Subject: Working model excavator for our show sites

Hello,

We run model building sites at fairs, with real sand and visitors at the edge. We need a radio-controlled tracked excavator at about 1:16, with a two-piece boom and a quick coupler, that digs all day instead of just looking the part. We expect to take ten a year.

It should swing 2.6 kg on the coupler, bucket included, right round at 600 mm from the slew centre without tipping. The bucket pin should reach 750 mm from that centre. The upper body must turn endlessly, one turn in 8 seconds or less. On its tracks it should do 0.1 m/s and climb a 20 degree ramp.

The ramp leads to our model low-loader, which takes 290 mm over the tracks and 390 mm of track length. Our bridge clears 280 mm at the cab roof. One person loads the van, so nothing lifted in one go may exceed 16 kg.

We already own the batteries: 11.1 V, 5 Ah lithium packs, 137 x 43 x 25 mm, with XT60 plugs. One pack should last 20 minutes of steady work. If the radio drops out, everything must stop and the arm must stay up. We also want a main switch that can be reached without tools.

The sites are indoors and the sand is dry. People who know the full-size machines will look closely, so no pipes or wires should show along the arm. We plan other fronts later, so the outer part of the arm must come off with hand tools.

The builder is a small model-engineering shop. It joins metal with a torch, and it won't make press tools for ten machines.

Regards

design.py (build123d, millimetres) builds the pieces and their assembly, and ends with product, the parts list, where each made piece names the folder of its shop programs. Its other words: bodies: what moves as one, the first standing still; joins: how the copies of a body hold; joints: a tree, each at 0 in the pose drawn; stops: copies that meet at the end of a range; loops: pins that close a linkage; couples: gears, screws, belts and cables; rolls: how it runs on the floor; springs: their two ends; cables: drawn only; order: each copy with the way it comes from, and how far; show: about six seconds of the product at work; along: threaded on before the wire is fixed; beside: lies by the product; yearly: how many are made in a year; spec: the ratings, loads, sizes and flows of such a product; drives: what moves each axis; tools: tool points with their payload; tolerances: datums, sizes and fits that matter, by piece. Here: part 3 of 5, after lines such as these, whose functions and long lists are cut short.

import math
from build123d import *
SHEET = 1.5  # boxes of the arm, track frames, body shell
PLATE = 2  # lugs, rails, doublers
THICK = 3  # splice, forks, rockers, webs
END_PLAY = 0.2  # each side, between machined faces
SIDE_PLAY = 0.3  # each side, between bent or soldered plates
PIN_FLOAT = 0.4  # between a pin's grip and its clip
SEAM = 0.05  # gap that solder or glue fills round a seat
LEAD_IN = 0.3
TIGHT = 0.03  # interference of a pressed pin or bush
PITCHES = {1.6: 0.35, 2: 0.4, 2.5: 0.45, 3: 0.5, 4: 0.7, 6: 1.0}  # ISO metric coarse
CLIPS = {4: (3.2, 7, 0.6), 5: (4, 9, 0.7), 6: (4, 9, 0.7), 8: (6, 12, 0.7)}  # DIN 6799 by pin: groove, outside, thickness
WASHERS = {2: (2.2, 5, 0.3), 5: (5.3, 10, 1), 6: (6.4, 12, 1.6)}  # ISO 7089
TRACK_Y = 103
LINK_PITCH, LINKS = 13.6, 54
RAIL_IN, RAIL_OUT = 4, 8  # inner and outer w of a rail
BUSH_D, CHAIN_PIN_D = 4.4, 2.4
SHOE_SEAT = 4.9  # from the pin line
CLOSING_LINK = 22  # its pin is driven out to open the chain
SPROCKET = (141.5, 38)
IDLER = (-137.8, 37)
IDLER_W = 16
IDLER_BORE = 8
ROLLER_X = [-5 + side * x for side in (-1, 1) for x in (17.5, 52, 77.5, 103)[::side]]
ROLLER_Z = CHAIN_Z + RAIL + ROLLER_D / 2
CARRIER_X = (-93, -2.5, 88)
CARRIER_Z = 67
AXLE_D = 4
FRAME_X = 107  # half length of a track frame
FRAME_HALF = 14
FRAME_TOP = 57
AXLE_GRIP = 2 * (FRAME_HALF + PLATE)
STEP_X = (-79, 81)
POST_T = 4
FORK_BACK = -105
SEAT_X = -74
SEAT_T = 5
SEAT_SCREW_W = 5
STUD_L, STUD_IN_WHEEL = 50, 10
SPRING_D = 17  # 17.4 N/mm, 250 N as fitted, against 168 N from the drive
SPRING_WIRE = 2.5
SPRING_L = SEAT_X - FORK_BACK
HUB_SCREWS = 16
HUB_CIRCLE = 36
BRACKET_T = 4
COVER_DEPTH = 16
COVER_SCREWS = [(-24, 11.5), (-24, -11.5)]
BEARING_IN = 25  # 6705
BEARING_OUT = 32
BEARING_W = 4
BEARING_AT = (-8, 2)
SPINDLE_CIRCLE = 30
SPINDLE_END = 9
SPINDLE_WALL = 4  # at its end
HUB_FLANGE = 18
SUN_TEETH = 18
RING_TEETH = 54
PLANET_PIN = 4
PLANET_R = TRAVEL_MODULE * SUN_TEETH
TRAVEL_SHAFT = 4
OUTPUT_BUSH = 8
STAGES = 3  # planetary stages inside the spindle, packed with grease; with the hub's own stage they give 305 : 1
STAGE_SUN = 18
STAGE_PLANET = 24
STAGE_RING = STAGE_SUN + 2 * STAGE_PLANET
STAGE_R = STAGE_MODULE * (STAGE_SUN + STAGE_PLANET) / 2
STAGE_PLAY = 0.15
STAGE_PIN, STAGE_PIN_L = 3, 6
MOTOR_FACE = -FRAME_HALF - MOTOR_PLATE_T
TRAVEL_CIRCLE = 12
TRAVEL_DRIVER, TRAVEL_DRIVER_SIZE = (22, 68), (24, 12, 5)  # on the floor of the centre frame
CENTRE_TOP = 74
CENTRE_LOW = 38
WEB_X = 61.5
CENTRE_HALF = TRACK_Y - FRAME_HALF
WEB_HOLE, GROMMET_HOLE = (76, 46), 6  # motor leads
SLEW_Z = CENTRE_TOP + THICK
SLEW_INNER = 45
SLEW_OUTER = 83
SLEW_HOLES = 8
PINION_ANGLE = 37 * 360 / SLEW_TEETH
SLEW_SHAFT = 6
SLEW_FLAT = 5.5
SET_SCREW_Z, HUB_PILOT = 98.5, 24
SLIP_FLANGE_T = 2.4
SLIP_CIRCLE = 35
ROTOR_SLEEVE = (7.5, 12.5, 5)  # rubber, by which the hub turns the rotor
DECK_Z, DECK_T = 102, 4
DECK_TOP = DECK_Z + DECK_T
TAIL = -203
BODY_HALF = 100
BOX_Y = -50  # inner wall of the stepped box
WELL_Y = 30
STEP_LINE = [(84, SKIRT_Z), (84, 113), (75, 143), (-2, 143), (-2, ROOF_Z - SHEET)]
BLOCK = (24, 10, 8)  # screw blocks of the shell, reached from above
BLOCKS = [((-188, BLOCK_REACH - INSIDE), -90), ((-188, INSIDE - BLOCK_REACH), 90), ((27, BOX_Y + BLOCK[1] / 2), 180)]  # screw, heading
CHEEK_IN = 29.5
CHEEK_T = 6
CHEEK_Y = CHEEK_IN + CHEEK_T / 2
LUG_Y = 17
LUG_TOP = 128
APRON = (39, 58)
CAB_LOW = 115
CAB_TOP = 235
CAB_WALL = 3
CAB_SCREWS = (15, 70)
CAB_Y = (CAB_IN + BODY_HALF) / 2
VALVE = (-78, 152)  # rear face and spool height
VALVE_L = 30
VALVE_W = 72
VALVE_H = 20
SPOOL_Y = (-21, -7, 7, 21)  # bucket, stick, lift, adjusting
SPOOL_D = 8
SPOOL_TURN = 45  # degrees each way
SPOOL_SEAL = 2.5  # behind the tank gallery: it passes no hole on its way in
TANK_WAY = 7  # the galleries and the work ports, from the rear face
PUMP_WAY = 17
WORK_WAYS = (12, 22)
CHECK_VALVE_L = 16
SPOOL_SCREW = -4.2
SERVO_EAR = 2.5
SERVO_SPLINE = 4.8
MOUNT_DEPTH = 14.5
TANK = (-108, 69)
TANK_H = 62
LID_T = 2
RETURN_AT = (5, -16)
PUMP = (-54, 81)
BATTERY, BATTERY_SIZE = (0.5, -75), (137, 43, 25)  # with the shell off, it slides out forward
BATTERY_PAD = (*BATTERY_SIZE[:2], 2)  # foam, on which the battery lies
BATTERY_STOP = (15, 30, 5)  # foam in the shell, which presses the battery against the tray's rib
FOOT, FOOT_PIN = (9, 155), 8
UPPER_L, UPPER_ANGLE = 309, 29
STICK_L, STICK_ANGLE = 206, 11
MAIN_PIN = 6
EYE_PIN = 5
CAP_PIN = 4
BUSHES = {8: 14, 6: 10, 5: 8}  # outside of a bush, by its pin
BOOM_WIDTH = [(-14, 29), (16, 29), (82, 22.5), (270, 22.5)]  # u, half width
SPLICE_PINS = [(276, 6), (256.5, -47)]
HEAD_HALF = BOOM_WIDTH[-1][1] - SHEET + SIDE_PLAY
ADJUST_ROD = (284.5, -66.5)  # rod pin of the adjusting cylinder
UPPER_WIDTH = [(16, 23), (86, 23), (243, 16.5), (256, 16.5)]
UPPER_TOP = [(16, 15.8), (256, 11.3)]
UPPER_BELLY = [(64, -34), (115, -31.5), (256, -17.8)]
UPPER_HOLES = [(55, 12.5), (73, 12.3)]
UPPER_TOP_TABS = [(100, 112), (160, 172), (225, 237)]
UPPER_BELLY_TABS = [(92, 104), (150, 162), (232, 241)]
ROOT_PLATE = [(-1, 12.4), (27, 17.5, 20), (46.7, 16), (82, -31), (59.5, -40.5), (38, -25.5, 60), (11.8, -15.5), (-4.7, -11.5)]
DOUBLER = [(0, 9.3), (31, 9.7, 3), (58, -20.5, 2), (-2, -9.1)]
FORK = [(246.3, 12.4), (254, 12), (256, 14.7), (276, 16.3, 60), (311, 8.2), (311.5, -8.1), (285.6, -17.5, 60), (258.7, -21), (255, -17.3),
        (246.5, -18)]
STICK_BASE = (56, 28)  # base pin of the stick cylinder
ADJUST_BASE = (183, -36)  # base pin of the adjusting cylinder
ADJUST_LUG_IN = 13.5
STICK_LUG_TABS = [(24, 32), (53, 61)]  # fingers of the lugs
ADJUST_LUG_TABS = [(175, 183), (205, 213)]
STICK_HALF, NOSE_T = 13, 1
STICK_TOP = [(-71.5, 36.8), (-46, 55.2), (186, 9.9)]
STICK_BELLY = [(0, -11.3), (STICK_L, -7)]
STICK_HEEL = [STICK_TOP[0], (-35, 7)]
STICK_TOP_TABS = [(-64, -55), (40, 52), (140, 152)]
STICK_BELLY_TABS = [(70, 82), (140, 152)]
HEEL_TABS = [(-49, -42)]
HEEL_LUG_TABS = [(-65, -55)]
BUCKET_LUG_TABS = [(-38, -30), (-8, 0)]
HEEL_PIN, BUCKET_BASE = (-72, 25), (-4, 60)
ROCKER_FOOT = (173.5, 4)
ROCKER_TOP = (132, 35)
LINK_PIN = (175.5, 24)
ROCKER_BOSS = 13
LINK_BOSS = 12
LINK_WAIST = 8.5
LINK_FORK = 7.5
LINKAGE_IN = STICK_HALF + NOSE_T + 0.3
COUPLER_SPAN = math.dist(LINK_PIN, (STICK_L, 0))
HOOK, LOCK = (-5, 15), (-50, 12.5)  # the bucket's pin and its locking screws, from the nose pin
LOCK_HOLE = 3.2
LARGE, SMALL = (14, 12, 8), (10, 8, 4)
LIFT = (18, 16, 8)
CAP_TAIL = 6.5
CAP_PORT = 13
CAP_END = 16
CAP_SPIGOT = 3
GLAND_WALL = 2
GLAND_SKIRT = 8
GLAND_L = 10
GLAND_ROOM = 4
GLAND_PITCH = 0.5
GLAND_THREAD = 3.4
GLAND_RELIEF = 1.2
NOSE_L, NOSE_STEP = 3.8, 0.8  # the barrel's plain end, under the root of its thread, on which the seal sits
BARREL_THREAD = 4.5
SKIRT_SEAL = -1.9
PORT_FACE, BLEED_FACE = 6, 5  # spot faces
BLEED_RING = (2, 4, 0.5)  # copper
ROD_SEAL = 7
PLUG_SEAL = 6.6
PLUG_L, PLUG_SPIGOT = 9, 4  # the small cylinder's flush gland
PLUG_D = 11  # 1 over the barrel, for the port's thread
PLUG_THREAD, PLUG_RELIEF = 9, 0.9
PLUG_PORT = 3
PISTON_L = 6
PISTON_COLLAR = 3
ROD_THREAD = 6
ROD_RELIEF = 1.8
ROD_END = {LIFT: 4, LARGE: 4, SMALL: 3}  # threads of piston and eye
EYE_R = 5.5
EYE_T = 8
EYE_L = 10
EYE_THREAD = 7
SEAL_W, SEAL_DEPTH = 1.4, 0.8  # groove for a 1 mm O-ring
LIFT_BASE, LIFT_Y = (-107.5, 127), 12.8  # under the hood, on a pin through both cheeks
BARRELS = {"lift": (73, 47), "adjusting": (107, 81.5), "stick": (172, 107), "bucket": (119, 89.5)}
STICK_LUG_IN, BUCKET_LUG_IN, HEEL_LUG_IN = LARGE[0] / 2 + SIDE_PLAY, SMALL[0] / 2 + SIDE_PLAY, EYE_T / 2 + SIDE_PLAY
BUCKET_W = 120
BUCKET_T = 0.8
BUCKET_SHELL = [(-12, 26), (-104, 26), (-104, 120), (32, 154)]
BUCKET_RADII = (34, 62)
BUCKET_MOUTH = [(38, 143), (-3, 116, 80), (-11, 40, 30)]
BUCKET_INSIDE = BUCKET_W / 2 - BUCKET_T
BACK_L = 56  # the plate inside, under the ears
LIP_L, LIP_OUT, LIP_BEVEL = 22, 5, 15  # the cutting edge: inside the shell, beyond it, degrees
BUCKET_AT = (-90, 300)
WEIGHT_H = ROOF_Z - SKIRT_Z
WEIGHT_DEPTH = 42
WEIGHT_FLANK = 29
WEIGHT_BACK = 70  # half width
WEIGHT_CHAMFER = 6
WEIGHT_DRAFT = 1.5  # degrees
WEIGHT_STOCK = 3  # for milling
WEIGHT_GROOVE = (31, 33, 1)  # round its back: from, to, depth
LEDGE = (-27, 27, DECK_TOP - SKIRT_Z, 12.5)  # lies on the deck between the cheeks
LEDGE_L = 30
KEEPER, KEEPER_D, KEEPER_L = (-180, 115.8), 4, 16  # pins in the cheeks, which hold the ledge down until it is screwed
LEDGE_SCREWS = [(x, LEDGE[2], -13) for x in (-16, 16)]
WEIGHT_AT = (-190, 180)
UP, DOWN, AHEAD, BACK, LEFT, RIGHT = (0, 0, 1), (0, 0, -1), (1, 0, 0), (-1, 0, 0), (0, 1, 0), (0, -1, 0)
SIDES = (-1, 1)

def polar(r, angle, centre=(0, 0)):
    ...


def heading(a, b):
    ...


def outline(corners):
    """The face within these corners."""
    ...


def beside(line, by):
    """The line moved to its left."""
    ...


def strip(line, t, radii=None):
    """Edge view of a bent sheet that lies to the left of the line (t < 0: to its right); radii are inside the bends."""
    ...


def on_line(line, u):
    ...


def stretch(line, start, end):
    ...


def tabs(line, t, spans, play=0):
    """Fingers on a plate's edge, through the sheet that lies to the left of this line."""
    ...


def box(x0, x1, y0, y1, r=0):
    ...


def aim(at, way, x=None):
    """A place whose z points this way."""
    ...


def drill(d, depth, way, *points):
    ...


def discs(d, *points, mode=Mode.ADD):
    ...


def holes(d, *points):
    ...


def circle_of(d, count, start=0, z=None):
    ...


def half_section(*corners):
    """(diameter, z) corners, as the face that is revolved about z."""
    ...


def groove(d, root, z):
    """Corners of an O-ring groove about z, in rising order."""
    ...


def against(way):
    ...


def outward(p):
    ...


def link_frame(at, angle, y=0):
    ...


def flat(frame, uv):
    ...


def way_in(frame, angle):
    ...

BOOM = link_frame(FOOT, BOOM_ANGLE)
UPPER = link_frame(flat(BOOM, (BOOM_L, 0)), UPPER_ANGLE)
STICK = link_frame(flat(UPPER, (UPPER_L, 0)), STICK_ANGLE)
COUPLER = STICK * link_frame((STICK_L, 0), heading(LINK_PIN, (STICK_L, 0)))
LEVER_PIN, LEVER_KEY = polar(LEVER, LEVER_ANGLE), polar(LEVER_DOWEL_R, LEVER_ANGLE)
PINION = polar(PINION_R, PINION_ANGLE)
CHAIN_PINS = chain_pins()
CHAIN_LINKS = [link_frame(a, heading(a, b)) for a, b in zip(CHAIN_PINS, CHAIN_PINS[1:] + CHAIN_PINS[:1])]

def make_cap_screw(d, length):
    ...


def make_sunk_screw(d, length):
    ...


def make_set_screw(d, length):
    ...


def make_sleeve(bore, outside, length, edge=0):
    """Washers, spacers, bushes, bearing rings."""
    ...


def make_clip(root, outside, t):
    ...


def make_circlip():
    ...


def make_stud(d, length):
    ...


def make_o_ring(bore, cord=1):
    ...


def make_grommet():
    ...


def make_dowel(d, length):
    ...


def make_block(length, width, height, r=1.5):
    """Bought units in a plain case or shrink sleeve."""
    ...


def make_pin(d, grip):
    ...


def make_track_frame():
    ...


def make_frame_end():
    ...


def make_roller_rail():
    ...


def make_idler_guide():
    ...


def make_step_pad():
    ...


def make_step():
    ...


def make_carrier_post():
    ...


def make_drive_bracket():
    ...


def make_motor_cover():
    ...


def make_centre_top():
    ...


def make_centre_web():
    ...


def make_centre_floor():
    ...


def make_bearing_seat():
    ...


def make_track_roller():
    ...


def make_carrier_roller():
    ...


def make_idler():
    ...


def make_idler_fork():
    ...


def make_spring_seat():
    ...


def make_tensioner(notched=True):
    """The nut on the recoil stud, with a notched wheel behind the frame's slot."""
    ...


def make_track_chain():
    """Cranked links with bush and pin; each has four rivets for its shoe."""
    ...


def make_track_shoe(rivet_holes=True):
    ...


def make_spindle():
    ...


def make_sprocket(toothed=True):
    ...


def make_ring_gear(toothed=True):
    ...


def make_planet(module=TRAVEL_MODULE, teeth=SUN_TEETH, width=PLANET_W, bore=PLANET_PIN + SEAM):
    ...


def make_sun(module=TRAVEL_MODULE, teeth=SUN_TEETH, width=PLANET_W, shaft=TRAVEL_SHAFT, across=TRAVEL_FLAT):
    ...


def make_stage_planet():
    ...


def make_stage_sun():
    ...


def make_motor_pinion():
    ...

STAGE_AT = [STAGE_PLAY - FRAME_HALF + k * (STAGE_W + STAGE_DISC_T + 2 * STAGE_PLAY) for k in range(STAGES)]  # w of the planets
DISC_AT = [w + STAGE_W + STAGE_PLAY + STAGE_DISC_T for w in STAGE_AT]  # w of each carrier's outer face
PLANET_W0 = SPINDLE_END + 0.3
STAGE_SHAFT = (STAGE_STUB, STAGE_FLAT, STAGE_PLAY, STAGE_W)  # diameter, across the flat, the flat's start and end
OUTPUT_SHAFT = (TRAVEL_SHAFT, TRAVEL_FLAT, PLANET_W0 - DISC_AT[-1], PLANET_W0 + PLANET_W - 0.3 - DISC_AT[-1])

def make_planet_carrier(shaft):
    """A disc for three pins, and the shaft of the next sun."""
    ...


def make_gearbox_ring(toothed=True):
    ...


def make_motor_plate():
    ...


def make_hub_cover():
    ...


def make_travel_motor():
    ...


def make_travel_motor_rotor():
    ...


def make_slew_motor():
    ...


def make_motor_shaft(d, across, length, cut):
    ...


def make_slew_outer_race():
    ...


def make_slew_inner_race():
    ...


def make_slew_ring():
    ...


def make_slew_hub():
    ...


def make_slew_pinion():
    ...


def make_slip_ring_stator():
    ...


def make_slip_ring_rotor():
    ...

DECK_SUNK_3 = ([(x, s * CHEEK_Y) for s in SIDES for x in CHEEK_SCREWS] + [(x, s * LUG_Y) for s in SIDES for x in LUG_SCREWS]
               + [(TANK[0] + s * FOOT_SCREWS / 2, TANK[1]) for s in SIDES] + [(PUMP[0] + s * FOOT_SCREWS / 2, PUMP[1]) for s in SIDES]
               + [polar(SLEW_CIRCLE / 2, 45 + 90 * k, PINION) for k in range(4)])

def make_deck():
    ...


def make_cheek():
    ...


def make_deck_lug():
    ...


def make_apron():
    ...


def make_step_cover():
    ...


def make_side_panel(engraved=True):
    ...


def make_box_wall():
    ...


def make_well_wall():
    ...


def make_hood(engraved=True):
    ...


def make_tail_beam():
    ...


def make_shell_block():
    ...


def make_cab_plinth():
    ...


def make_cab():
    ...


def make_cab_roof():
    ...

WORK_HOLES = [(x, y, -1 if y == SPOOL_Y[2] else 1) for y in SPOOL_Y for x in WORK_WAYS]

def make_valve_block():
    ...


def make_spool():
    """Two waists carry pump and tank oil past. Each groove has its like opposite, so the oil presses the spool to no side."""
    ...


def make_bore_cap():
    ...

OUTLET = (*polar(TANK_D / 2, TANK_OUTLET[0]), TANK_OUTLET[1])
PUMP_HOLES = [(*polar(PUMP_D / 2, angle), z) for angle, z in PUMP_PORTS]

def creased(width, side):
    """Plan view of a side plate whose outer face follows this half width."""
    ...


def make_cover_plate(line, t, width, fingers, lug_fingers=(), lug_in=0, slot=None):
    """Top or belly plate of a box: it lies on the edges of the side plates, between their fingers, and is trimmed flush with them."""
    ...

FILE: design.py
def make_upper_side(side):
    with BuildPart() as plate:
        with BuildSketch(Plane.XZ):
            add(outline([*UPPER_TOP, *UPPER_BELLY[::-1], (38, -22), (16, -14)]))
            add(tabs(UPPER_TOP, SHEET, UPPER_TOP_TABS) + tabs(UPPER_BELLY, -SHEET, UPPER_BELLY_TABS))
            holes(SHEET, *UPPER_HOLES)
        extrude(amount=side * -30)
        extrude(creased(UPPER_WIDTH, side), 70, both=True, mode=Mode.INTERSECT)
    return plate.part


def make_upper_top():
    return make_cover_plate(stretch(UPPER_TOP, 19, 254), SHEET, UPPER_WIDTH, UPPER_TOP_TABS, STICK_LUG_TABS, STICK_LUG_IN, (67.5, 92, 6, 14))


def make_upper_belly():
    return make_cover_plate(stretch(UPPER_BELLY, 65, 254), -SHEET, UPPER_WIDTH, UPPER_BELLY_TABS, ADJUST_LUG_TABS, ADJUST_LUG_IN,
                            (132, 166, 6, 13.4))


def make_root_plate():
    with BuildPart() as plate:
        with BuildSketch(Plane.XZ):
            add(outline(ROOT_PLATE))
            Circle(12.5)
            holes(MAIN_PIN, (0, 0))
        extrude(amount=PLATE / 2, both=True)
    return plate.part


def make_doubler():
    with BuildPart() as plate:
        with BuildSketch(Plane.XZ):
            add(outline(DOUBLER))
            Circle(9.3)
            holes(MAIN_PIN, (0, 0))
        extrude(amount=THICK / 2, both=True)
    return plate.part


def make_fork_plate():
    with BuildPart() as plate:
        with BuildSketch(Plane.XZ):
            add(outline(FORK))
            discs(17, (UPPER_L, 0))
            holes(MAIN_PIN, (UPPER_L, 0))
        extrude(amount=THICK / 2, both=True)
    return plate.part


def make_lug(line, t, start, end, crown, pin, fingers):
    """A cylinder lug that stands on a cover plate."""
    seat = beside(line, t)[0]
    with BuildPart() as lug:
        with BuildSketch(Plane.XZ):
            add(outline([on_line(seat, start), *crown, on_line(seat, end)]))
            add(tabs(line, t, fingers))
            holes(CAP_PIN, pin)
        extrude(amount=PLATE / 2, both=True)
    return lug.part


def make_stick_cylinder_lug():
    return make_lug(UPPER_TOP, SHEET, 19, 66, [(31, 31.5, 30), (48, 38.5, 20), (64, 35.5, 7)], STICK_BASE, STICK_LUG_TABS)


def make_adjusting_lug():
    return make_lug(UPPER_BELLY, -SHEET, 165, 231, [(173.6, -36, 10), (180, -46, 8), (203, -42, 25), (218, -29, 30)], ADJUST_BASE, ADJUST_LUG_TABS)


def make_bucket_cylinder_lug():
    return make_lug(STICK_TOP[1:], SHEET, -44, 5, [(-28, 68.5, 30), (-12, 69.5, 30), (4.5, 66, 6)], BUCKET_BASE, BUCKET_LUG_TABS)


def make_stick_side():
    with BuildPart() as side:
        with BuildSketch(Plane.XZ):
            add(outline([STICK_TOP[0], (*STICK_TOP[1], THICK), STICK_TOP[2], (STICK_L + 1, 6.9), STICK_BELLY[1], (*STICK_BELLY[0], 11),
                         STICK_HEEL[1]]))
            add(tabs(STICK_TOP, SHEET, STICK_TOP_TABS) + tabs(STICK_BELLY, -SHEET, STICK_BELLY_TABS) + tabs(STICK_HEEL, -SHEET, HEEL_TABS))
            discs(14, (STICK_L, 0))
            holes(BUSHES[MAIN_PIN] + SEAM, (0, 0))
            holes(BUSHES[EYE_PIN] + SEAM, ROCKER_FOOT, (STICK_L, 0))
        extrude(amount=SHEET / 2, both=True)
    return side.part


STICK_WIDTH = [(-80, STICK_HALF), (STICK_L, STICK_HALF)]


def make_stick_top():
    return make_cover_plate(stretch(STICK_TOP, STICK_TOP[0][0], 184), SHEET, STICK_WIDTH, STICK_TOP_TABS, BUCKET_LUG_TABS, BUCKET_LUG_IN,
                            (6.5, 30, 3.5, 11))


def make_stick_belly():
    return make_cover_plate(stretch(STICK_BELLY, 53, 200), -SHEET, STICK_WIDTH, STICK_BELLY_TABS)


def make_heel_plate():
    return make_cover_plate(STICK_HEEL, -SHEET, STICK_WIDTH, HEEL_TABS, HEEL_LUG_TABS, HEEL_LUG_IN)


def make_heel_lug():
    high, low = beside(STICK_HEEL, -SHEET)[0]
    with BuildPart() as lug:
        with BuildSketch(Plane.XZ):
            add(outline([high, polar(7.7, 150, HEEL_PIN), polar(7.7, 250, HEEL_PIN), (-58.5, 13, 40), polar(3, heading(low, high), low)]))
            add(tabs(STICK_HEEL, -SHEET, HEEL_LUG_TABS))
            discs(15.4, HEEL_PIN)
            holes(EYE_PIN, HEEL_PIN)
        extrude(amount=PLATE / 2, both=True)
    return lug.part


def make_pivot_boss():
    with BuildPart() as boss:
        with BuildSketch(Plane.XZ):
            Circle(14)
            add(box(-15, 15, -15, STICK_BELLY[0][1]), mode=Mode.SUBTRACT)
            holes(BUSHES[MAIN_PIN] + SEAM, (0, 0))
        extrude(amount=THICK / 2, both=True)
    return boss.part


def make_nose_plate():
    with BuildPart() as plate:
        with BuildSketch(Plane.XZ):
            add(outline([on_line(STICK_TOP, 162), STICK_TOP[2], (STICK_L + 1, 6.9), STICK_BELLY[1], on_line(STICK_BELLY, 162)]))
            discs(14, (STICK_L, 0))
            holes(BUSHES[EYE_PIN] + SEAM, ROCKER_FOOT, (STICK_L, 0))
        extrude(amount=NOSE_T / 2, both=True)
    return plate.part


def dog_bone(span, boss, waist):
    with BuildSketch() as face:
        discs(boss, (0, 0), (span, 0))
        add(box(0, span, -waist / 2, waist / 2))
        fillet([v for v in face.vertices() if abs(abs(v.Y) - waist / 2) < 0.01], 5)
        holes(EYE_PIN, (0, 0), (span, 0))
    return face.sketch.face()


def make_rocker():
    with BuildPart() as rocker:
        with BuildSketch(Plane.XZ):
            add(dog_bone(math.dist(ROCKER_FOOT, ROCKER_TOP), ROCKER_BOSS, LINK_WAIST))
        extrude(amount=THICK / 2, both=True)
    return rocker.part


def make_tipping_link():
    with BuildPart() as link:
        with BuildSketch(Plane.XZ):
            add(dog_bone(math.dist(ROCKER_TOP, LINK_PIN), LINK_BOSS, LINK_WAIST))
        extrude(amount=LINKAGE_IN - END_PLAY, both=True)
        Box(2 * LINK_FORK, EYE_T + 2 * END_PLAY, LINK_BOSS + 2, mode=Mode.SUBTRACT)
    return link.part


def make_coupler_ear():
    with BuildPart() as ear:
        with BuildSketch(Plane.XZ):
            add(outline([(-55, 8), (-44.5, -4.8), (-COUPLER_SPAN, -7.4), (-20, -3.5, 40), (0, -7.5), (2, 7.2), (-12, 9.5)]))
            discs(15, (0, 0), (-COUPLER_SPAN, 0))
            holes(EYE_PIN, (0, 0), (-COUPLER_SPAN, 0))
        extrude(amount=THICK / 2, both=True)
    return ear.part


def make_coupler():
    slot = EYE_PIN / 2 + 0.1
    with BuildPart() as body:
        with BuildSketch(Plane.XZ):
            add(outline([(-55, 3), (-47, 3), (-43.5, 8, 3), (-34, 8, 3), (-30, 3), (-12, 3), (-7, 8.5, 3), (-3, 8.5), (-3, HOOK[1]), (-0.5, HOOK[1]),
                         (-0.5, 23, 2), (-9, 23.5, 5), (-20, 16.5, 10), (-55.5, 17.5, 1)]))
            holes(2 * slot, HOOK)
            add(box(HOOK[0], 1, HOOK[1] - slot, HOOK[1] + slot), mode=Mode.SUBTRACT)
            holes(LOCK_HOLE, LOCK)  # takes the tips of the bucket's locking screws
        extrude(amount=LINKAGE_IN, both=True)
    return body.part


# Cylinders


def spot_face(d, across=5):
    """How far from the axis a spot face lies that is this wide on a round of d."""
    return math.floor(10 * math.sqrt(d**2 - across**2) / 2) / 10


def gland_d(size):
    return PLUG_D if size == SMALL else size[0] + 2 * GLAND_WALL


def make_cap(size):
    d, bore, _ = size
    end, (pin, edge) = CAP_END + CAP_SPIGOT, (FOOT_PIN, 1.5) if size == LIFT else (CAP_PIN, 2.5)
    with BuildPart() as cap:
        revolve(half_section((0, -CAP_TAIL), (d - 2 * edge, -CAP_TAIL), (d, edge - CAP_TAIL), (d, CAP_END), (bore - SEAM, CAP_END),
                             (bore - SEAM, end - LEAD_IN), (bore - SEAM - 2 * LEAD_IN, end), (0, end)), Axis.Z)
        drill(pin, d, LEFT, (0, -d / 2, 0))
        drill(2.5, end - CAP_PORT + 1.5, DOWN, (0, 0, end))
        drill(PORT_FACE, d, LEFT, (0, spot_face(d), CAP_PORT - 0.2))
        drill(3, 3, RIGHT, (0, spot_face(d), CAP_PORT))
        drill(2.5, d / 2 - 0.5, RIGHT, (0, d / 2, CAP_PORT))
    return cap.part


def make_barrel(size, name):
    d, bore, _ = size
    length, nose, core = BARRELS[name][0] - CAP_END, d - NOSE_STEP, PLUG_THREAD - GLAND_PITCH
    tapped_end = [(d, length), (PLUG_THREAD, length), (PLUG_THREAD, length - BARREL_THREAD), (core, length - BARREL_THREAD),
                  (core, length - BARREL_THREAD - 0.9), (bore, length - BARREL_THREAD - 1.5)]
    nosed_end = [(d, length - NOSE_L - 0.4), (nose, length - NOSE_L), (nose, length - 0.5), (nose - 0.4, length), (bore + 0.4, length), (bore, length - 0.6)]
    with BuildPart() as barrel:
        revolve(half_section((bore, 0), (d, 0), *(tapped_end if size == SMALL else nosed_end)), Axis.Z)
    return barrel.part


def make_gland(size, bleed_side=0, ring=None):
    """The barrel's seal lies beyond the thread and never passes it. The lift glands have their port on top and need no bleed screw."""
    d, bore, rod = size
    outside, nose, room, thread = gland_d(size), d - NOSE_STEP + SEAM, bore + END_PLAY, GLAND_THREAD - GLAND_SKIRT
    collar = [(outside, ring[2]), (ring[0], ring[2]), (ring[0], ring[1]), (outside, ring[1])] if ring else []
    with BuildPart() as gland:
        revolve(half_section((d, -GLAND_SKIRT), (d, thread), (d + END_PLAY, thread), (d + END_PLAY, thread + GLAND_RELIEF),
                             (nose, thread + GLAND_RELIEF), *groove(nose, d - NOSE_STEP + 2 * SEAL_DEPTH, SKIRT_SEAL), (nose, 0),
                             (room, 0), (room, GLAND_ROOM), (rod + SEAM, GLAND_ROOM),
                             *groove(rod + SEAM, rod + 2 * SEAL_DEPTH, ROD_SEAL), (rod + SEAM, GLAND_L), (outside - 5, GLAND_L),
                             (outside, GLAND_L - 3), *collar, (outside, 0.5 - GLAND_SKIRT), (outside - 1, -GLAND_SKIRT)), Axis.Z)
        drill(PORT_FACE, 2, LEFT, (0, spot_face(outside), GLAND_ROOM / 2))
        drill(3, 4, RIGHT, (0, outside / 2, GLAND_ROOM / 2))
        if bleed_side:
            drill(BLEED_FACE, 2, (bleed_side, 0, 0), (bleed_side * spot_face(outside, BLEED_RING[1]), 0, GLAND_ROOM / 2))
            drill(2, 4, (-bleed_side, 0, 0), (bleed_side * outside / 2, 0, GLAND_ROOM / 2))
    return gland.part


def make_flush_gland():
    _, bore, rod = SMALL
    with BuildPart() as gland:
        revolve(half_section((rod + 1, -PLUG_SPIGOT), (rod + 1, GLAND_ROOM + 0.6), (rod + SEAM, GLAND_ROOM + 0.6),
                             *groove(rod + SEAM, rod + 2 * SEAL_DEPTH, PLUG_SEAL), (rod + SEAM, PLUG_L), (PLUG_D - 1, PLUG_L), (PLUG_D, PLUG_L - 0.5),
                             (PLUG_D, 0), (bore + 0.2, 0), (bore + 0.2, -PLUG_RELIEF), (PLUG_THREAD, -PLUG_RELIEF), (PLUG_THREAD, LEAD_IN - PLUG_SPIGOT),
                             (PLUG_THREAD - 2 * LEAD_IN, -PLUG_SPIGOT)), Axis.Z)
        drill(PORT_FACE, 2, LEFT, (0, spot_face(PLUG_D), PLUG_PORT - 0.2))
        drill(3, PLUG_D / 2, RIGHT, (0, PLUG_D / 2, PLUG_PORT))
    return gland.part


def make_piston(size):
    """Its origin is the face that stops on the gland."""
    _, bore, rod = size
    d, collar = bore - 0.08, PISTON_COLLAR * (size != SMALL)
    front = [(d, -collar), (rod + 2, -collar), (rod + 2, 0)] if collar else [(d, -LEAD_IN), (d - 2 * LEAD_IN, 0)]
    low = -collar - PISTON_L
    with BuildPart() as piston:
        revolve(half_section((ROD_END[size], low), (d - 2 * LEAD_IN, low), (d, low + LEAD_IN), *groove(d, bore - 2 * SEAL_DEPTH, low + PISTON_L / 2),
                             *front, (ROD_END[size], 0)), Axis.Z)
    return piston.part


def rod_length(size, name):
    return BARRELS[name][1] + (PLUG_L + PLUG_SPIGOT if size == SMALL else GLAND_L - GLAND_ROOM)


def make_rod(size, name):
    length, d, m = rod_length(size, name), size[2], ROD_END[size]
    root = 0.75 * m
    end = [(d, -LEAD_IN), (d - 2 * LEAD_IN, 0), (root, 0), (root, ROD_RELIEF), (m, ROD_RELIEF), (m, ROD_THREAD - (m - root) / 2), (root, ROD_THREAD),
           (0, ROD_THREAD)]
    with BuildPart() as rod:
        revolve(half_section(*[(d, -z) for d, z in end[::-1]], *[(d, length + z) for d, z in end]), Axis.Z)
    return rod.part


def make_rod_eye(size):
    with BuildPart() as eye:
        with BuildSketch(Plane.XZ):
            Circle(EYE_R)
            add(box(-EYE_T / 2, EYE_T / 2, -EYE_L, 0))
            holes(EYE_PIN, (0, 0))
        extrude(amount=EYE_T / 2, both=True)
        drill(ROD_END[size], EYE_THREAD, UP, (0, 0, -EYE_L))
        drill(ROD_END[size] - PITCHES[ROD_END[size]], EYE_L, UP, (0, 0, -EYE_L))
    return eye.part


# Bucket


def make_bucket_shell():
    with BuildPart() as shell:
        with BuildSketch(Plane.XZ):
            add(strip(BUCKET_SHELL, BUCKET_T, list(BUCKET_RADII)))
        extrude(amount=BUCKET_W / 2, both=True)
    return shell.part


def make_bucket_side():
    with BuildPart() as side:
        with BuildSketch(Plane.XZ):
            add(outline([BUCKET_SHELL[0], *[(*p, r) for p, r in zip(BUCKET_SHELL[1:3], BUCKET_RADII)], BUCKET_SHELL[3], *BUCKET_MOUTH]))
        extrude(amount=BUCKET_T / 2, both=True)
    return side.part


LIP = link_frame(BUCKET_SHELL[3], heading(*BUCKET_SHELL[2:]))


def make_side_cutter():
    with BuildPart() as cutter:
        with BuildSketch(Plane.XZ):
            add(outline([BUCKET_SHELL[0], (-62, BUCKET_SHELL[0][1]), (-36, 102), flat(LIP, (-58, 0)), BUCKET_SHELL[3], *BUCKET_MOUTH]))
        extrude(amount=BUCKET_T / 2, both=True)
    return cutter.part


def make_bucket_back():
    with BuildPart() as plate:
        with BuildSketch(Plane.XY.offset(BUCKET_SHELL[0][1])):
            add(box(BUCKET_SHELL[0][0] - BACK_L, BUCKET_SHELL[0][0], -BUCKET_INSIDE, BUCKET_INSIDE))
        extrude(amount=SHEET)
    return plate.part


LIP_LAND = SHEET - (LIP_OUT - 0.5) * math.tan(math.radians(LIP_BEVEL))


def make_bucket_lip(bevelled=True):
    edge = [(LIP_OUT, -LIP_LAND), (0.5, -SHEET)] if bevelled else [(LIP_OUT, -SHEET)]
    with BuildPart() as lip:
        with BuildSketch(Plane.XZ):
            add(outline([(-LIP_L, 0), (LIP_OUT, 0), *edge, (-LIP_L, -SHEET)]))
        extrude(amount=BUCKET_INSIDE, both=True)
    return lip.part


def make_bucket_tooth():
    with BuildPart() as tooth:
        with BuildSketch(Plane.XZ):
            add(outline([(-14, 0), (28, 0), (28, -1), (4, -8), (-14, -2)]))
        extrude(amount=4, both=True)
    return tooth.part


def make_bucket_ear():
    seat = BUCKET_SHELL[0][1] - BUCKET_T
    with BuildPart() as ear:
        with BuildSketch(Plane.XZ):
            add(outline([(-64, seat), (LOCK[0] - 5, 8.8, 3), (-14, 9.8), (1, 9.8, 5), (1, seat - 4, 4), (BUCKET_SHELL[0][0], seat)]))
            holes(EYE_PIN - TIGHT, HOOK)
            holes(3, LOCK)
        extrude(amount=THICK / 2, both=True)
    return ear.part


# Counterweight


def make_counterweight(machined=True):
    """It is solid. Its foot and the underside of its ledge are milled; the casting has stock there."""
    lean = math.tan(math.radians(WEIGHT_DRAFT))
    half = [(BODY_HALF, 0), (BODY_HALF - WEIGHT_FLANK * lean, WEIGHT_FLANK), (WEIGHT_BACK, WEIGHT_DEPTH)]
    with BuildPart() as weight:
        with BuildSketch(Plane.XZ.offset(WEIGHT_STOCK)):
            add(outline(half + [(-x, z) for x, z in half[::-1]]))
        extrude(amount=-WEIGHT_H - WEIGHT_STOCK)
        chamfer([edge for edge in weight.faces().sort_by(Axis.Y)[-1].edges() if edge.center().Z > 1], WEIGHT_CHAMFER)
        with BuildSketch(Plane.YZ):
            add(outline([(-WEIGHT_STOCK, 0), (WEIGHT_H, 0), (WEIGHT_H - WEIGHT_DEPTH * lean, WEIGHT_DEPTH),
                         (WEIGHT_DEPTH * lean - WEIGHT_STOCK, WEIGHT_DEPTH)]))
        extrude(amount=BODY_HALF, both=True, mode=Mode.INTERSECT)
        with BuildSketch():
            add(box(*LEDGE[:2], LEDGE[2] - WEIGHT_STOCK, LEDGE[3], 3))
        extrude(amount=-LEDGE_L, taper=WEIGHT_DRAFT)
        fillet(weight.faces().filter_by(Plane.XY).sort_by(Axis.Z)[1].inner_wires().edges(), 3)
        with BuildSketch(Plane.XZ.offset(-WEIGHT_GROOVE[0])):
            bevel = polar(40, heading(half[2], half[1]), half[2])
            add(strip([bevel, half[2], (-WEIGHT_BACK, WEIGHT_DEPTH), (-bevel[0], bevel[1])], WEIGHT_GROOVE[2], [0, 0]))
        extrude(amount=WEIGHT_GROOVE[0] - WEIGHT_GROOVE[1], mode=Mode.SUBTRACT)
        if machined:
            with BuildSketch(Plane.YZ):
                add([box(-WEIGHT_STOCK, 0, 0, WEIGHT_DEPTH), box(-WEIGHT_STOCK, LEDGE[2], -LEDGE_L, 0)])
            extrude(amount=BODY_HALF, both=True, mode=Mode.SUBTRACT)
            drill(4, LEDGE[3] - LEDGE[2], LEFT, *LEDGE_SCREWS)
    return weight.part


# Places

SPROCKET_TURN = heading(SPROCKET, CHAIN_PINS[0])
PLANET_TURN = 180 / SUN_TEETH
PLANET_RATIO = RING_TEETH / SUN_TEETH
STAGE_RATIO, STAGE_SPIN = 1 + STAGE_RING / STAGE_SUN, -STAGE_RING / STAGE_PLANET  # turns of sun and planet for one of their carrier
STAGE_TURNS = [-PLANET_RATIO * STAGE_RATIO**n for n in range(STAGES, -1, -1)]  # of the motor and each carrier for one of the sprocket
SIDE_PLATE = FRAME_HALF + PLATE / 2
TONGUE_Y, HEAD_Y, SPLICE_HALF = BOOM_WIDTH[-1][1] - SHEET - PLATE / 2, HEAD_HALF - PLATE / 2, HEAD_HALF + THICK
ROOT_IN, FORK_IN = UPPER_WIDTH[0][1], UPPER_WIDTH[-1][1]
LINKAGE_HALF = LINKAGE_IN + THICK + WASHERS[EYE_PIN][2]
SERVO_X = VALVE[0] - MOUNT_DEPTH - SERVO_EAR
ON_DECK = Pos(0, 0, DECK_TOP)
ON_TANK, ON_PUMP, ON_VALVE = Pos(*TANK, DECK_TOP), Pos(*PUMP, DECK_TOP), Pos(VALVE[0], 0, VALVE[1])
ON_PINION = Location(PINION, PINION_ANGLE)
BUCKET = Location((*BUCKET_AT, BUCKET_T), (180, 0, 0)) * LIP.inverse()
WEIGHT = aim((*WEIGHT_AT, 0), LEFT, BACK)


def track(side, at, w=0, turn=0):
    """A place on the right (-1) or left (1) track, with z outward."""
    return aim((at[0], side * (TRACK_Y + w), at[1]), (0, side, 0)) * Rot(0, 0, turn)


def hub(side, w=0, ratio=1):
    return track(side, SPROCKET, w, -side * ratio * SPROCKET_TURN)


def planet_places(side):
    return [hub(side, PLANET_W0, 0) * Pos(*p) for p in circle_of(2 * PLANET_R, 3)]


def stage_places(side, n):
    turn = 180 / STAGE_PLANET - side * STAGE_SPIN * STAGE_TURNS[n + 1] * SPROCKET_TURN
    return [hub(side, STAGE_AT[n], STAGE_TURNS[n + 1]) * Location(p, turn) for p in circle_of(2 * STAGE_R, 3)]


def across(at, y, side=1):
    """A place on a pin line, with z toward one side."""
    return aim((at[0], y, at[1]), (0, side, 0))


def both(frame, y):
    return [frame * Pos(0, s * y, 0) for s in SIDES]


class Ram:
    """A cylinder between two pins; z of its places runs along the rod, y to the left."""

    def __init__(self, name, size, base, eye, y=0):
        self.name, self.size, self.y, self.ends, angle = name, size, y, (base, eye), heading(base, eye)
        self.way, self.up = way_in(link_frame(base, angle), 0), way_in(link_frame(base, angle), 90)
        self.base = aim((base[0], y, base[1]), self.way, way_in(link_frame(base, angle), -90))
        self.barrel, self.mouth = self.base * Pos(0, 0, CAP_END), self.base * Pos(0, 0, BARRELS[name][0])
        self.eye = self.base * Pos(0, 0, math.dist(base, eye))
        self.piston = self.eye * Pos(0, 0, -EYE_L - rod_length(size, name))
        shut = BARRELS[name][0] + EYE_L + (PLUG_L if size == SMALL else GLAND_L) - math.dist(base, eye)
        self.range = [shut, shut + BARRELS[name][1]]
        self.cap, self.gland = self.base * Rot(0, 0, 180 * (y < 0)), self.mouth * Rot(0, 0, 90 * (size == LIFT))
        self.cap_port = self.cap * aim((0, spot_face(size[0]), CAP_PORT), LEFT, UP)
        self.gland_port = self.gland * aim((0, spot_face(gland_d(size)), PLUG_PORT if size == SMALL else GLAND_ROOM / 2), LEFT, (y / LIFT_Y, 0, -1))


LIFTS = [Ram("lift", LIFT, LIFT_BASE, flat(BOOM, LEVER_PIN), s * LIFT_Y) for s in SIDES]
ADJUSTER = Ram("adjusting", LARGE, flat(UPPER, ADJUST_BASE), flat(BOOM, ADJUST_ROD))
STICK_RAM = Ram("stick", LARGE, flat(UPPER, STICK_BASE), flat(STICK, HEEL_PIN))
BUCKET_RAM = Ram("bucket", SMALL, flat(STICK, BUCKET_BASE), flat(STICK, ROCKER_TOP))
LARGE_RAMS = [STICK_RAM, ADJUSTER]
RAMS = [*LIFTS, *LARGE_RAMS, BUCKET_RAM]
BLEEDERS = [ram.gland * aim((s * spot_face(gland_d(LARGE), BLEED_RING[1]), 0, GLAND_ROOM / 2), (s, 0, 0)) for ram, s in zip(LARGE_RAMS, SIDES)]

HEAD_PIVOT, STICK_PIVOT, NOSE = flat(UPPER, (0, 0)), flat(STICK, (0, 0)), flat(COUPLER, (0, 0))
LINKAGE = [flat(STICK, p) for p in (ROCKER_FOOT, ROCKER_TOP, LINK_PIN, (STICK_L, 0))]
PINS = {  # diameter, grip, pin lines, the side that the clip comes from
    "Foot pin": (FOOT_PIN, 2 * (CHEEK_IN + CHEEK_T), [FOOT, LIFT_BASE], UP),
    "Rod pin": (EYE_PIN, 2 * HEAD_HALF, [LIFTS[0].ends[1], ADJUSTER.ends[1]], AHEAD),
    "Splice pin": (MAIN_PIN, 2 * SPLICE_HALF, [flat(BOOM, p) for p in SPLICE_PINS], UP),
    "Head pin": (MAIN_PIN, 2 * (ROOT_IN + PLATE + THICK + WASHERS[MAIN_PIN][2]), [HEAD_PIVOT], UP),
    "Stick pin": (MAIN_PIN, 2 * (FORK_IN + THICK + WASHERS[MAIN_PIN][2]), [STICK_PIVOT], UP),
    "Adjusting cylinder pin": (CAP_PIN, 2 * (ADJUST_LUG_IN + PLATE), [ADJUSTER.ends[0]], DOWN),
    "Stick cylinder pin": (CAP_PIN, 2 * (STICK_LUG_IN + PLATE), [STICK_RAM.ends[0]], UP),
    "Bucket cylinder pin": (CAP_PIN, 2 * (BUCKET_LUG_IN + PLATE), [BUCKET_RAM.ends[0]], UP),
    "Heel pin": (EYE_PIN, 2 * (HEEL_LUG_IN + PLATE + WASHERS[EYE_PIN][2]), [STICK_RAM.ends[1]], BACK),
    "Linkage pin": (EYE_PIN, 2 * LINKAGE_HALF, LINKAGE, UP),
}
BUCKET_GRIP = 2 * (LINKAGE_IN + END_PLAY + THICK)

SLEEVES = {  # bore, outside, length, chamfer
    "Foot bush": (FOOT_PIN, BUSHES[FOOT_PIN], 2 * (BOOM_WIDTH[0][1] + END_PLAY), LEAD_IN),
    "Head bush": (MAIN_PIN, BUSHES[MAIN_PIN], 2 * (ROOT_IN - SIDE_PLAY), LEAD_IN),
    "Stick bush": (MAIN_PIN, BUSHES[MAIN_PIN], 2 * (FORK_IN - SIDE_PLAY), LEAD_IN),
    "Nose bush": (EYE_PIN, BUSHES[EYE_PIN], 2 * (LINKAGE_IN - END_PLAY), LEAD_IN),
    "Lift spacer": (EYE_PIN + 0.1, 8, 2 * LIFT_Y - EYE_T - END_PLAY),
    "Anchor spacer": (FOOT_PIN + 0.1, 11, 2 * LIFT_Y - LIFT[0] - SIDE_PLAY),
    "Rod spacer": (EYE_PIN + 0.1, 8, HEAD_HALF - PLATE - EYE_T / 2 - SIDE_PLAY),
    "Cap spacer": (CAP_PIN + 0.1, 7, ADJUST_LUG_IN - LARGE[0] / 2 - SIDE_PLAY),
}
CLIP_SEAT = PIN_FLOAT + 0.025


def pins(name):
    d, grip, lines, _ = PINS[name]
    return [across(at, -grip / 2) * make_pin(d, grip) for at in lines]


def clips(name):
    d, grip, lines, side = PINS[name]
    return [aim((at[0], grip / 2 + CLIP_SEAT, at[1]), LEFT, against(side)) * make_clip(*CLIPS[d]) for at in lines]


def washers(name):
    d, grip, lines, _ = PINS[name]
    return [across(at, s * grip / 2, -s) * make_sleeve(*WASHERS[d]) for at in lines for s in SIDES]


def sleeves(name, lines, ys=(0,)):
    return [across(at, y - SLEEVES[name][2] / 2) * make_sleeve(*SLEEVES[name]) for at in lines for y in ys]


# Every axle has its head outside: the rollers, the carriers, the idler
AXLES = [aim((at[0], s * (TRACK_Y + w), at[1]), (0, -s, 0), UP) for s in SIDES
         for at, w in [*(((x, ROLLER_Z), FRAME_HALF + PLATE) for x in ROLLER_X), *(((x, CARRIER_Z), FRAME_HALF) for x in CARRIER_X),
                       (IDLER, FRAME_HALF + PLATE)]]
# A rear nipple's barb is turned past the front one
WORK_PORTS = [ON_VALVE * aim((x, y, s * VALVE_H / 2), (0, 0, s)) * Rot(0, 0, math.copysign(35, -y) * (s > 0 and x == WORK_WAYS[0]))
              for x, y, s in WORK_HOLES]
LIFT_PORTS, ARM_PORTS = WORK_PORTS[4:6], WORK_PORTS[:4] + WORK_PORTS[6:]
CHECK_VALVE = ON_VALVE * aim((PUMP_WAY, VALVE_W / 2, 0), LEFT, DOWN)
SUPPLY_PORTS = [ON_VALVE * aim((TANK_WAY, VALVE_W / 2, 0), LEFT, UP), CHECK_VALVE * Pos(0, 0, CHECK_VALVE_L),
                ON_TANK * aim((*RETURN_AT, TANK_H + LID_T), UP), ON_TANK * aim(OUTLET, outward(OUTLET), UP),
                *(ON_PUMP * aim(p, outward(p), UP) for p in PUMP_HOLES)]
SLIP_SEATS = circle_of(SLIP_CIRCLE, 3, 0, CENTRE_TOP - PLATE - SLIP_FLANGE_T)
SPOOLS = [ON_VALVE * aim((0, y, 0), AHEAD) for y in SPOOL_Y]
SERVOS = [aim((SERVO_X, y, VALVE[1]), AHEAD, DOWN) for y in SPOOL_Y]

if __name__ == "__main__":
    chain, shoe, axle, axle_clip = make_track_chain(), make_track_shoe(), make_pin(AXLE_D, AXLE_GRIP), make_clip(*CLIPS[AXLE_D])
    roller, carrier, planet, sun = make_track_roller(), make_carrier_roller(), make_planet(), make_sun()
    sprocket, ring_gear, hub_screw, deck_screw = make_sprocket(), make_ring_gear(), make_cap_screw(1.6, 12), make_sunk_screw(3, 8)
    race = (BEARING_IN + BEARING_OUT) / 2
    stage_planet, stage_pin = make_stage_planet(), make_dowel(STAGE_PIN, STAGE_PIN_L)
    assembly = Compound(children=[
        Pos(0, 0, CENTRE_LOW - PLATE) * make_centre_floor(),  # Centre floor-1
        *[Pos(s * WEB_X, 0, 0) * make_centre_web() for s in SIDES],  # Centre web
        Location() * make_centre_top(),  # Centre top-1
        Pos(0, 0, CENTRE_TOP) * make_bearing_seat(),  # Bearing seat-1
        *[Pos(0, s * TRACK_Y, 0) * make_track_frame() for s in SIDES],  # Track frame
        *[Location((FRAME_X + THICK / 2, s * TRACK_Y), 90 - 90 * s) * make_frame_end() for s in SIDES],  # Frame end
        *[at * make_roller_rail() for s in SIDES for at in both(Pos(0, s * TRACK_Y, 0), SIDE_PLATE)],  # Roller rail
        *[at * make_idler_guide() for s in SIDES for at in both(Pos(0, s * TRACK_Y, 0), SIDE_PLATE)],  # Idler guide
        *[Pos(STEP_X[1], s * (TRACK_Y + SIDE_PLATE), 0) * make_step_pad() for s in SIDES],  # Step pad
        *[Location((x, s * (TRACK_Y + FRAME_HALF)), 90 - 90 * s) * make_step() for s in SIDES for x in STEP_X],  # Step
        *[Pos(x, s * (CENTRE_HALF - POST_T / 2), 0) * make_carrier_post() for s in SIDES for x in CARRIER_X],  # Carrier post
        *[hub(s, -FRAME_HALF - BRACKET_T, 0) * make_drive_bracket() for s in SIDES],  # Drive bracket
        *[track(s, (x, ROLLER_Z)) * roller for s in SIDES for x in ROLLER_X],  # Track roller
        *[track(s, (x, CARRIER_Z)) * carrier for s in SIDES for x in CARRIER_X],  # Carrier roller
        *[at * axle for at in AXLES],  # Axle
        *[at * Pos(0, 0, AXLE_GRIP + CLIP_SEAT) * axle_clip for at in AXLES],  # Axle clip
        *[track(s, IDLER) * make_idler() for s in SIDES],  # Idler
        *[track(s, IDLER, w) * make_sleeve(AXLE_D, IDLER_BORE, IDLER_W / 2, LEAD_IN) for s in SIDES for w in (-IDLER_W / 2, 0)],  # Idler bush
        *[Pos(0, s * TRACK_Y, IDLER[1]) * make_idler_fork() for s in SIDES],  # Idler fork
        *[aim((FORK_BACK, s * TRACK_Y, IDLER[1]), AHEAD) * make_sleeve(SPRING_D - 2 * SPRING_WIRE, SPRING_D, SPRING_L) for s in SIDES],  # Recoil spring
        *[Pos(SEAT_X, s * TRACK_Y, 0) * make_spring_seat() for s in SIDES],  # Spring seat
        *[aim((SEAT_X + SEAT_T + STUD_IN_WHEEL, s * TRACK_Y, IDLER[1]), AHEAD) * make_stud(3, STUD_L) for s in SIDES],  # Recoil stud
        *[aim((SEAT_X + SEAT_T, s * TRACK_Y, IDLER[1]), AHEAD) * make_tensioner() for s in SIDES],  # Tensioner
        *[at * make_cap_screw(2.5, 6) for s in SIDES for at in both(Pos(SEAT_X + SEAT_T / 2, s * TRACK_Y, FRAME_TOP), SEAT_SCREW_W)],  # Seat screw
        *[hub(s, 0, 0) * make_spindle() for s in SIDES],  # Spindle
        *[hub(s, -FRAME_HALF - BRACKET_T, 0) * aim(p, DOWN) * make_cap_screw(2.5, 8) for s in SIDES for p in circle_of(SPINDLE_CIRCLE, 4, 45, 0)],  # Spindle screw
        *[hub(s, MOTOR_FACE, 0) * make_travel_motor() for s in SIDES],  # Travel motor
        *[hub(s, MOTOR_FACE, STAGE_TURNS[0]) * make_travel_motor_rotor() for s in SIDES],  # Travel motor rotor
        *[hub(s, -FRAME_HALF, 0) * Pos(*p) * make_sunk_screw(2, 5) for s in SIDES for p in circle_of(TRAVEL_CIRCLE, 2, 90)],  # Travel motor screw
        *[hub(s, MOTOR_FACE, 0) * make_motor_plate() for s in SIDES],  # Motor plate
        *[hub(s, 0, 0) * make_gearbox_ring() for s in SIDES],  # Gearbox ring
        *[hub(s, STAGE_AT[0], STAGE_TURNS[0]) * make_motor_pinion() for s in SIDES],  # Motor pinion
        *[hub(s, STAGE_AT[n], STAGE_TURNS[n]) * make_stage_sun() for s in SIDES for n in range(1, STAGES)],  # Stage sun
        *[at * stage_planet for s in SIDES for n in range(STAGES) for at in stage_places(s, n)],  # Stage planet
        *[at * Pos(0, 0, STAGE_PLAY) * stage_pin for s in SIDES for n in range(STAGES) for at in stage_places(s, n)],  # Stage pin
        *[hub(s, DISC_AT[n], STAGE_TURNS[n + 1]) * make_planet_carrier(STAGE_SHAFT) for s in SIDES for n in range(STAGES - 1)],  # Planet carrier
        *[hub(s, DISC_AT[-1], STAGE_TURNS[-1]) * make_planet_carrier(OUTPUT_SHAFT) for s in SIDES],  # Output carrier
        *[hub(s, SPINDLE_END - SPINDLE_WALL, 0) * make_sleeve(TRAVEL_SHAFT, OUTPUT_BUSH, SPINDLE_WALL, LEAD_IN) for s in SIDES],  # Output bush
        *[at * Pos(0, 0, -3.8) * make_dowel(PLANET_PIN, 10) for s in SIDES for at in planet_places(s)],  # Planet pin
        *[at * Rot(0, 0, PLANET_TURN - s * PLANET_RATIO * SPROCKET_TURN) * planet for s in SIDES for at in planet_places(s)],  # Planet gear
        *[hub(s, PLANET_W0, -PLANET_RATIO) * sun for s in SIDES],  # Sun gear
        *[hub(s, w, 0) * make_sleeve(BEARING_IN, race - 0.1, BEARING_W, 0.2) for s in SIDES for w in BEARING_AT],  # Hub bearing inner ring
        *[hub(s, w) * make_sleeve(race + 0.1, BEARING_OUT, BEARING_W, 0.2) for s in SIDES for w in BEARING_AT],  # Hub bearing outer ring
        *[hub(s, BEARING_AT[1] + BEARING_W + 0.15, 0) * make_circlip() for s in SIDES],  # Hub circlip
        *[hub(s) * sprocket for s in SIDES],  # Sprocket
        *[hub(s) * ring_gear for s in SIDES],  # Ring gear
        *[hub(s) * make_hub_cover() for s in SIDES],  # Hub cover
        *[hub(s, HUB_FLANGE) * Pos(*p) * hub_screw for s in SIDES for p in circle_of(HUB_CIRCLE, HUB_SCREWS)],  # Hub screw
        *[hub(s, -FRAME_HALF - BRACKET_T, 0) * Rot(180, 0, 0) * make_motor_cover() for s in SIDES],  # Motor cover
        *[hub(s, -FRAME_HALF - BRACKET_T - COVER_DEPTH, 0) * aim((*p, 0), DOWN) * make_cap_screw(2, 20) for s in SIDES for p in COVER_SCREWS],  # Cover screw
        *[Pos(0, s * TRACK_Y, 0) * chain for s in SIDES],  # Track chain
        *[track(s, CHAIN_PINS[CLOSING_LINK], -RAIL_OUT - 0.5) * make_dowel(CHAIN_PIN_D + TIGHT, 2 * RAIL_OUT + 1) for s in SIDES],  # Closing pin
        *[Pos(0, s * TRACK_Y, 0) * link * aim((LINK_PITCH / 2, 0, -SHOE_SEAT), DOWN) * shoe for s in SIDES for link in CHAIN_LINKS],  # Track shoe
        *[aim((WEB_X, s * WEB_HOLE[0], WEB_HOLE[1]), AHEAD) * make_grommet() for s in SIDES],  # Grommet
        *[Pos(TRAVEL_DRIVER[0], s * TRAVEL_DRIVER[1], CENTRE_LOW) * make_block(*TRAVEL_DRIVER_SIZE) for s in SIDES],  # Travel controller
        Pos(0, 0, SLEW_Z) * make_slew_outer_race(),  # Slew bearing outer ring-1
        Location() * make_slew_ring(),  # Slew ring-1
        *[aim(p, DOWN) * make_cap_screw(4, 25) for p in circle_of(SLEW_OUTER, SLEW_HOLES, 0, CENTRE_TOP - PLATE)],  # Slew ring screw
        Pos(0, 0, CENTRE_TOP - PLATE) * make_slip_ring_stator(),  # Slip ring stator-1
        *[aim(p, DOWN) * make_sleeve(*WASHERS[2]) for p in SLIP_SEATS],  # Slip ring washer
        *[aim(p, DOWN) * Pos(0, 0, WASHERS[2][2]) * make_cap_screw(2, 5) for p in SLIP_SEATS],  # Slip ring screw

        Pos(0, 0, CENTRE_TOP - PLATE) * make_slip_ring_rotor(),  # Slip ring rotor-1
        Pos(0, 0, SLEW_Z + 1) * make_sleeve(*ROTOR_SLEEVE),  # Rotor sleeve-1
        Pos(0, 0, SLEW_Z) * make_slew_inner_race(),  # Slew bearing inner ring-1
        Location() * make_slew_hub(),  # Slew hub-1
        *[Pos(*p) * make_sunk_screw(4, 25) for p in circle_of(SLEW_INNER, SLEW_HOLES, 22.5, DECK_TOP)],  # Slew hub screw
        Location() * make_deck(),  # Deck-1
        *[aim((*p, DECK_Z), DOWN) * deck_screw for p in DECK_SUNK_3],  # Deck screw
        aim((*PINION, DECK_TOP), DOWN) * make_slew_motor(),  # Slew motor-1
        ON_PINION * aim((0, 0, DECK_TOP), DOWN) * make_motor_shaft(SLEW_SHAFT, SLEW_FLAT, 16, 12),  # Slew motor shaft-1
        ON_PINION * make_slew_pinion(),  # Slew pinion-1
        ON_PINION * aim((SLEW_FLAT - SLEW_SHAFT / 2 + 4, 0, SET_SCREW_Z), AHEAD) * make_set_screw(3, 4),  # Pinion screw-1
        *[at * make_cheek() for at in both(Location(), CHEEK_Y)],  # Cheek
        *[at * make_deck_lug() for at in both(Location(), LUG_Y)],  # Deck lug
        Pos(0, 0, LUG_TOP) * make_apron(),  # Apron-1
        *[at * make_cap_screw(2.5, 6) for at in both(Pos(sum(APRON) / 2, 0, LUG_TOP + PLATE), LUG_Y)],  # Apron screw
        *[across(KEEPER, s * (CHEEK_IN + CHEEK_T), -s) * make_dowel(KEEPER_D, KEEPER_L) for s in SIDES],  # Keeper pin
        Location() * make_hood(),  # Hood-1
        Pos(0, SHEET / 2 - BODY_HALF, 0) * make_side_panel(),  # Side panel-1
        Pos(0, (BOX_Y - BODY_HALF) / 2, 0) * make_step_cover(),  # Step cover-1
        Pos(0, BOX_Y - SHEET / 2, 0) * make_box_wall(),  # Box wall-1
        Pos(0, WELL_Y + SHEET / 2, 0) * make_well_wall(),  # Well wall-1
        Pos(TAIL, 0, 0) * make_tail_beam(),  # Tail beam-1
        *[ON_DECK * Location(at, way) * make_shell_block() for at, way in BLOCKS],  # Shell block
        *[ON_DECK * Pos(*at, BLOCK[2]) * make_cap_screw(3, 12) for at, _ in BLOCKS],  # Shell screw
        ON_DECK * Pos(STEP_LINE[0][0] - SHEET - BATTERY_STOP[0] / 2, BATTERY[1], BATTERY_PAD[2]) * make_block(*BATTERY_STOP, 0.3),  # Battery stop-1
        Location() * make_cab_plinth(),  # Cab plinth-1
        Pos(0, CAB_Y, 0) * make_cab(),  # Cab-1
        Pos(0, CAB_Y, CAB_TOP) * make_cab_roof(),  # Cab roof-1
        *[Pos(x, CAB_Y, CAB_LOW + CAB_WALL) * make_sunk_screw(3, 16) for x in CAB_SCREWS],  # Cab screw

        ON_VALVE * make_valve_block(),  # Valve block-1
        *[ON_VALVE * at * make_cap_screw(3, 25) for at in both(Pos(WORK_WAYS[0], 0, VALVE_H / 2), CHEEK_Y)],  # Valve screw
        *[at * Rot(0, 0, SPOOL_TURN) * make_spool() for at in SPOOLS],  # Spool
        *[at * Pos(0, 0, SPOOL_SEAL) * make_o_ring(SPOOL_D - 2) for at in SPOOLS],  # Spool seal
        *[at * Pos(0, 0, VALVE_L) * make_bore_cap() for at in SPOOLS],  # Bore cap
        *[at * aim((-SERVO_SPLINE / 2 - 2, 0, SPOOL_SCREW), BACK) * make_set_screw(2, 2) for at in SPOOLS],  # Spool screw
        *[ON_VALVE * aim((x, -VALVE_W / 2, 0), RIGHT) * make_set_screw(4, 4) for x in (TANK_WAY, PUMP_WAY)],  # Gallery plug
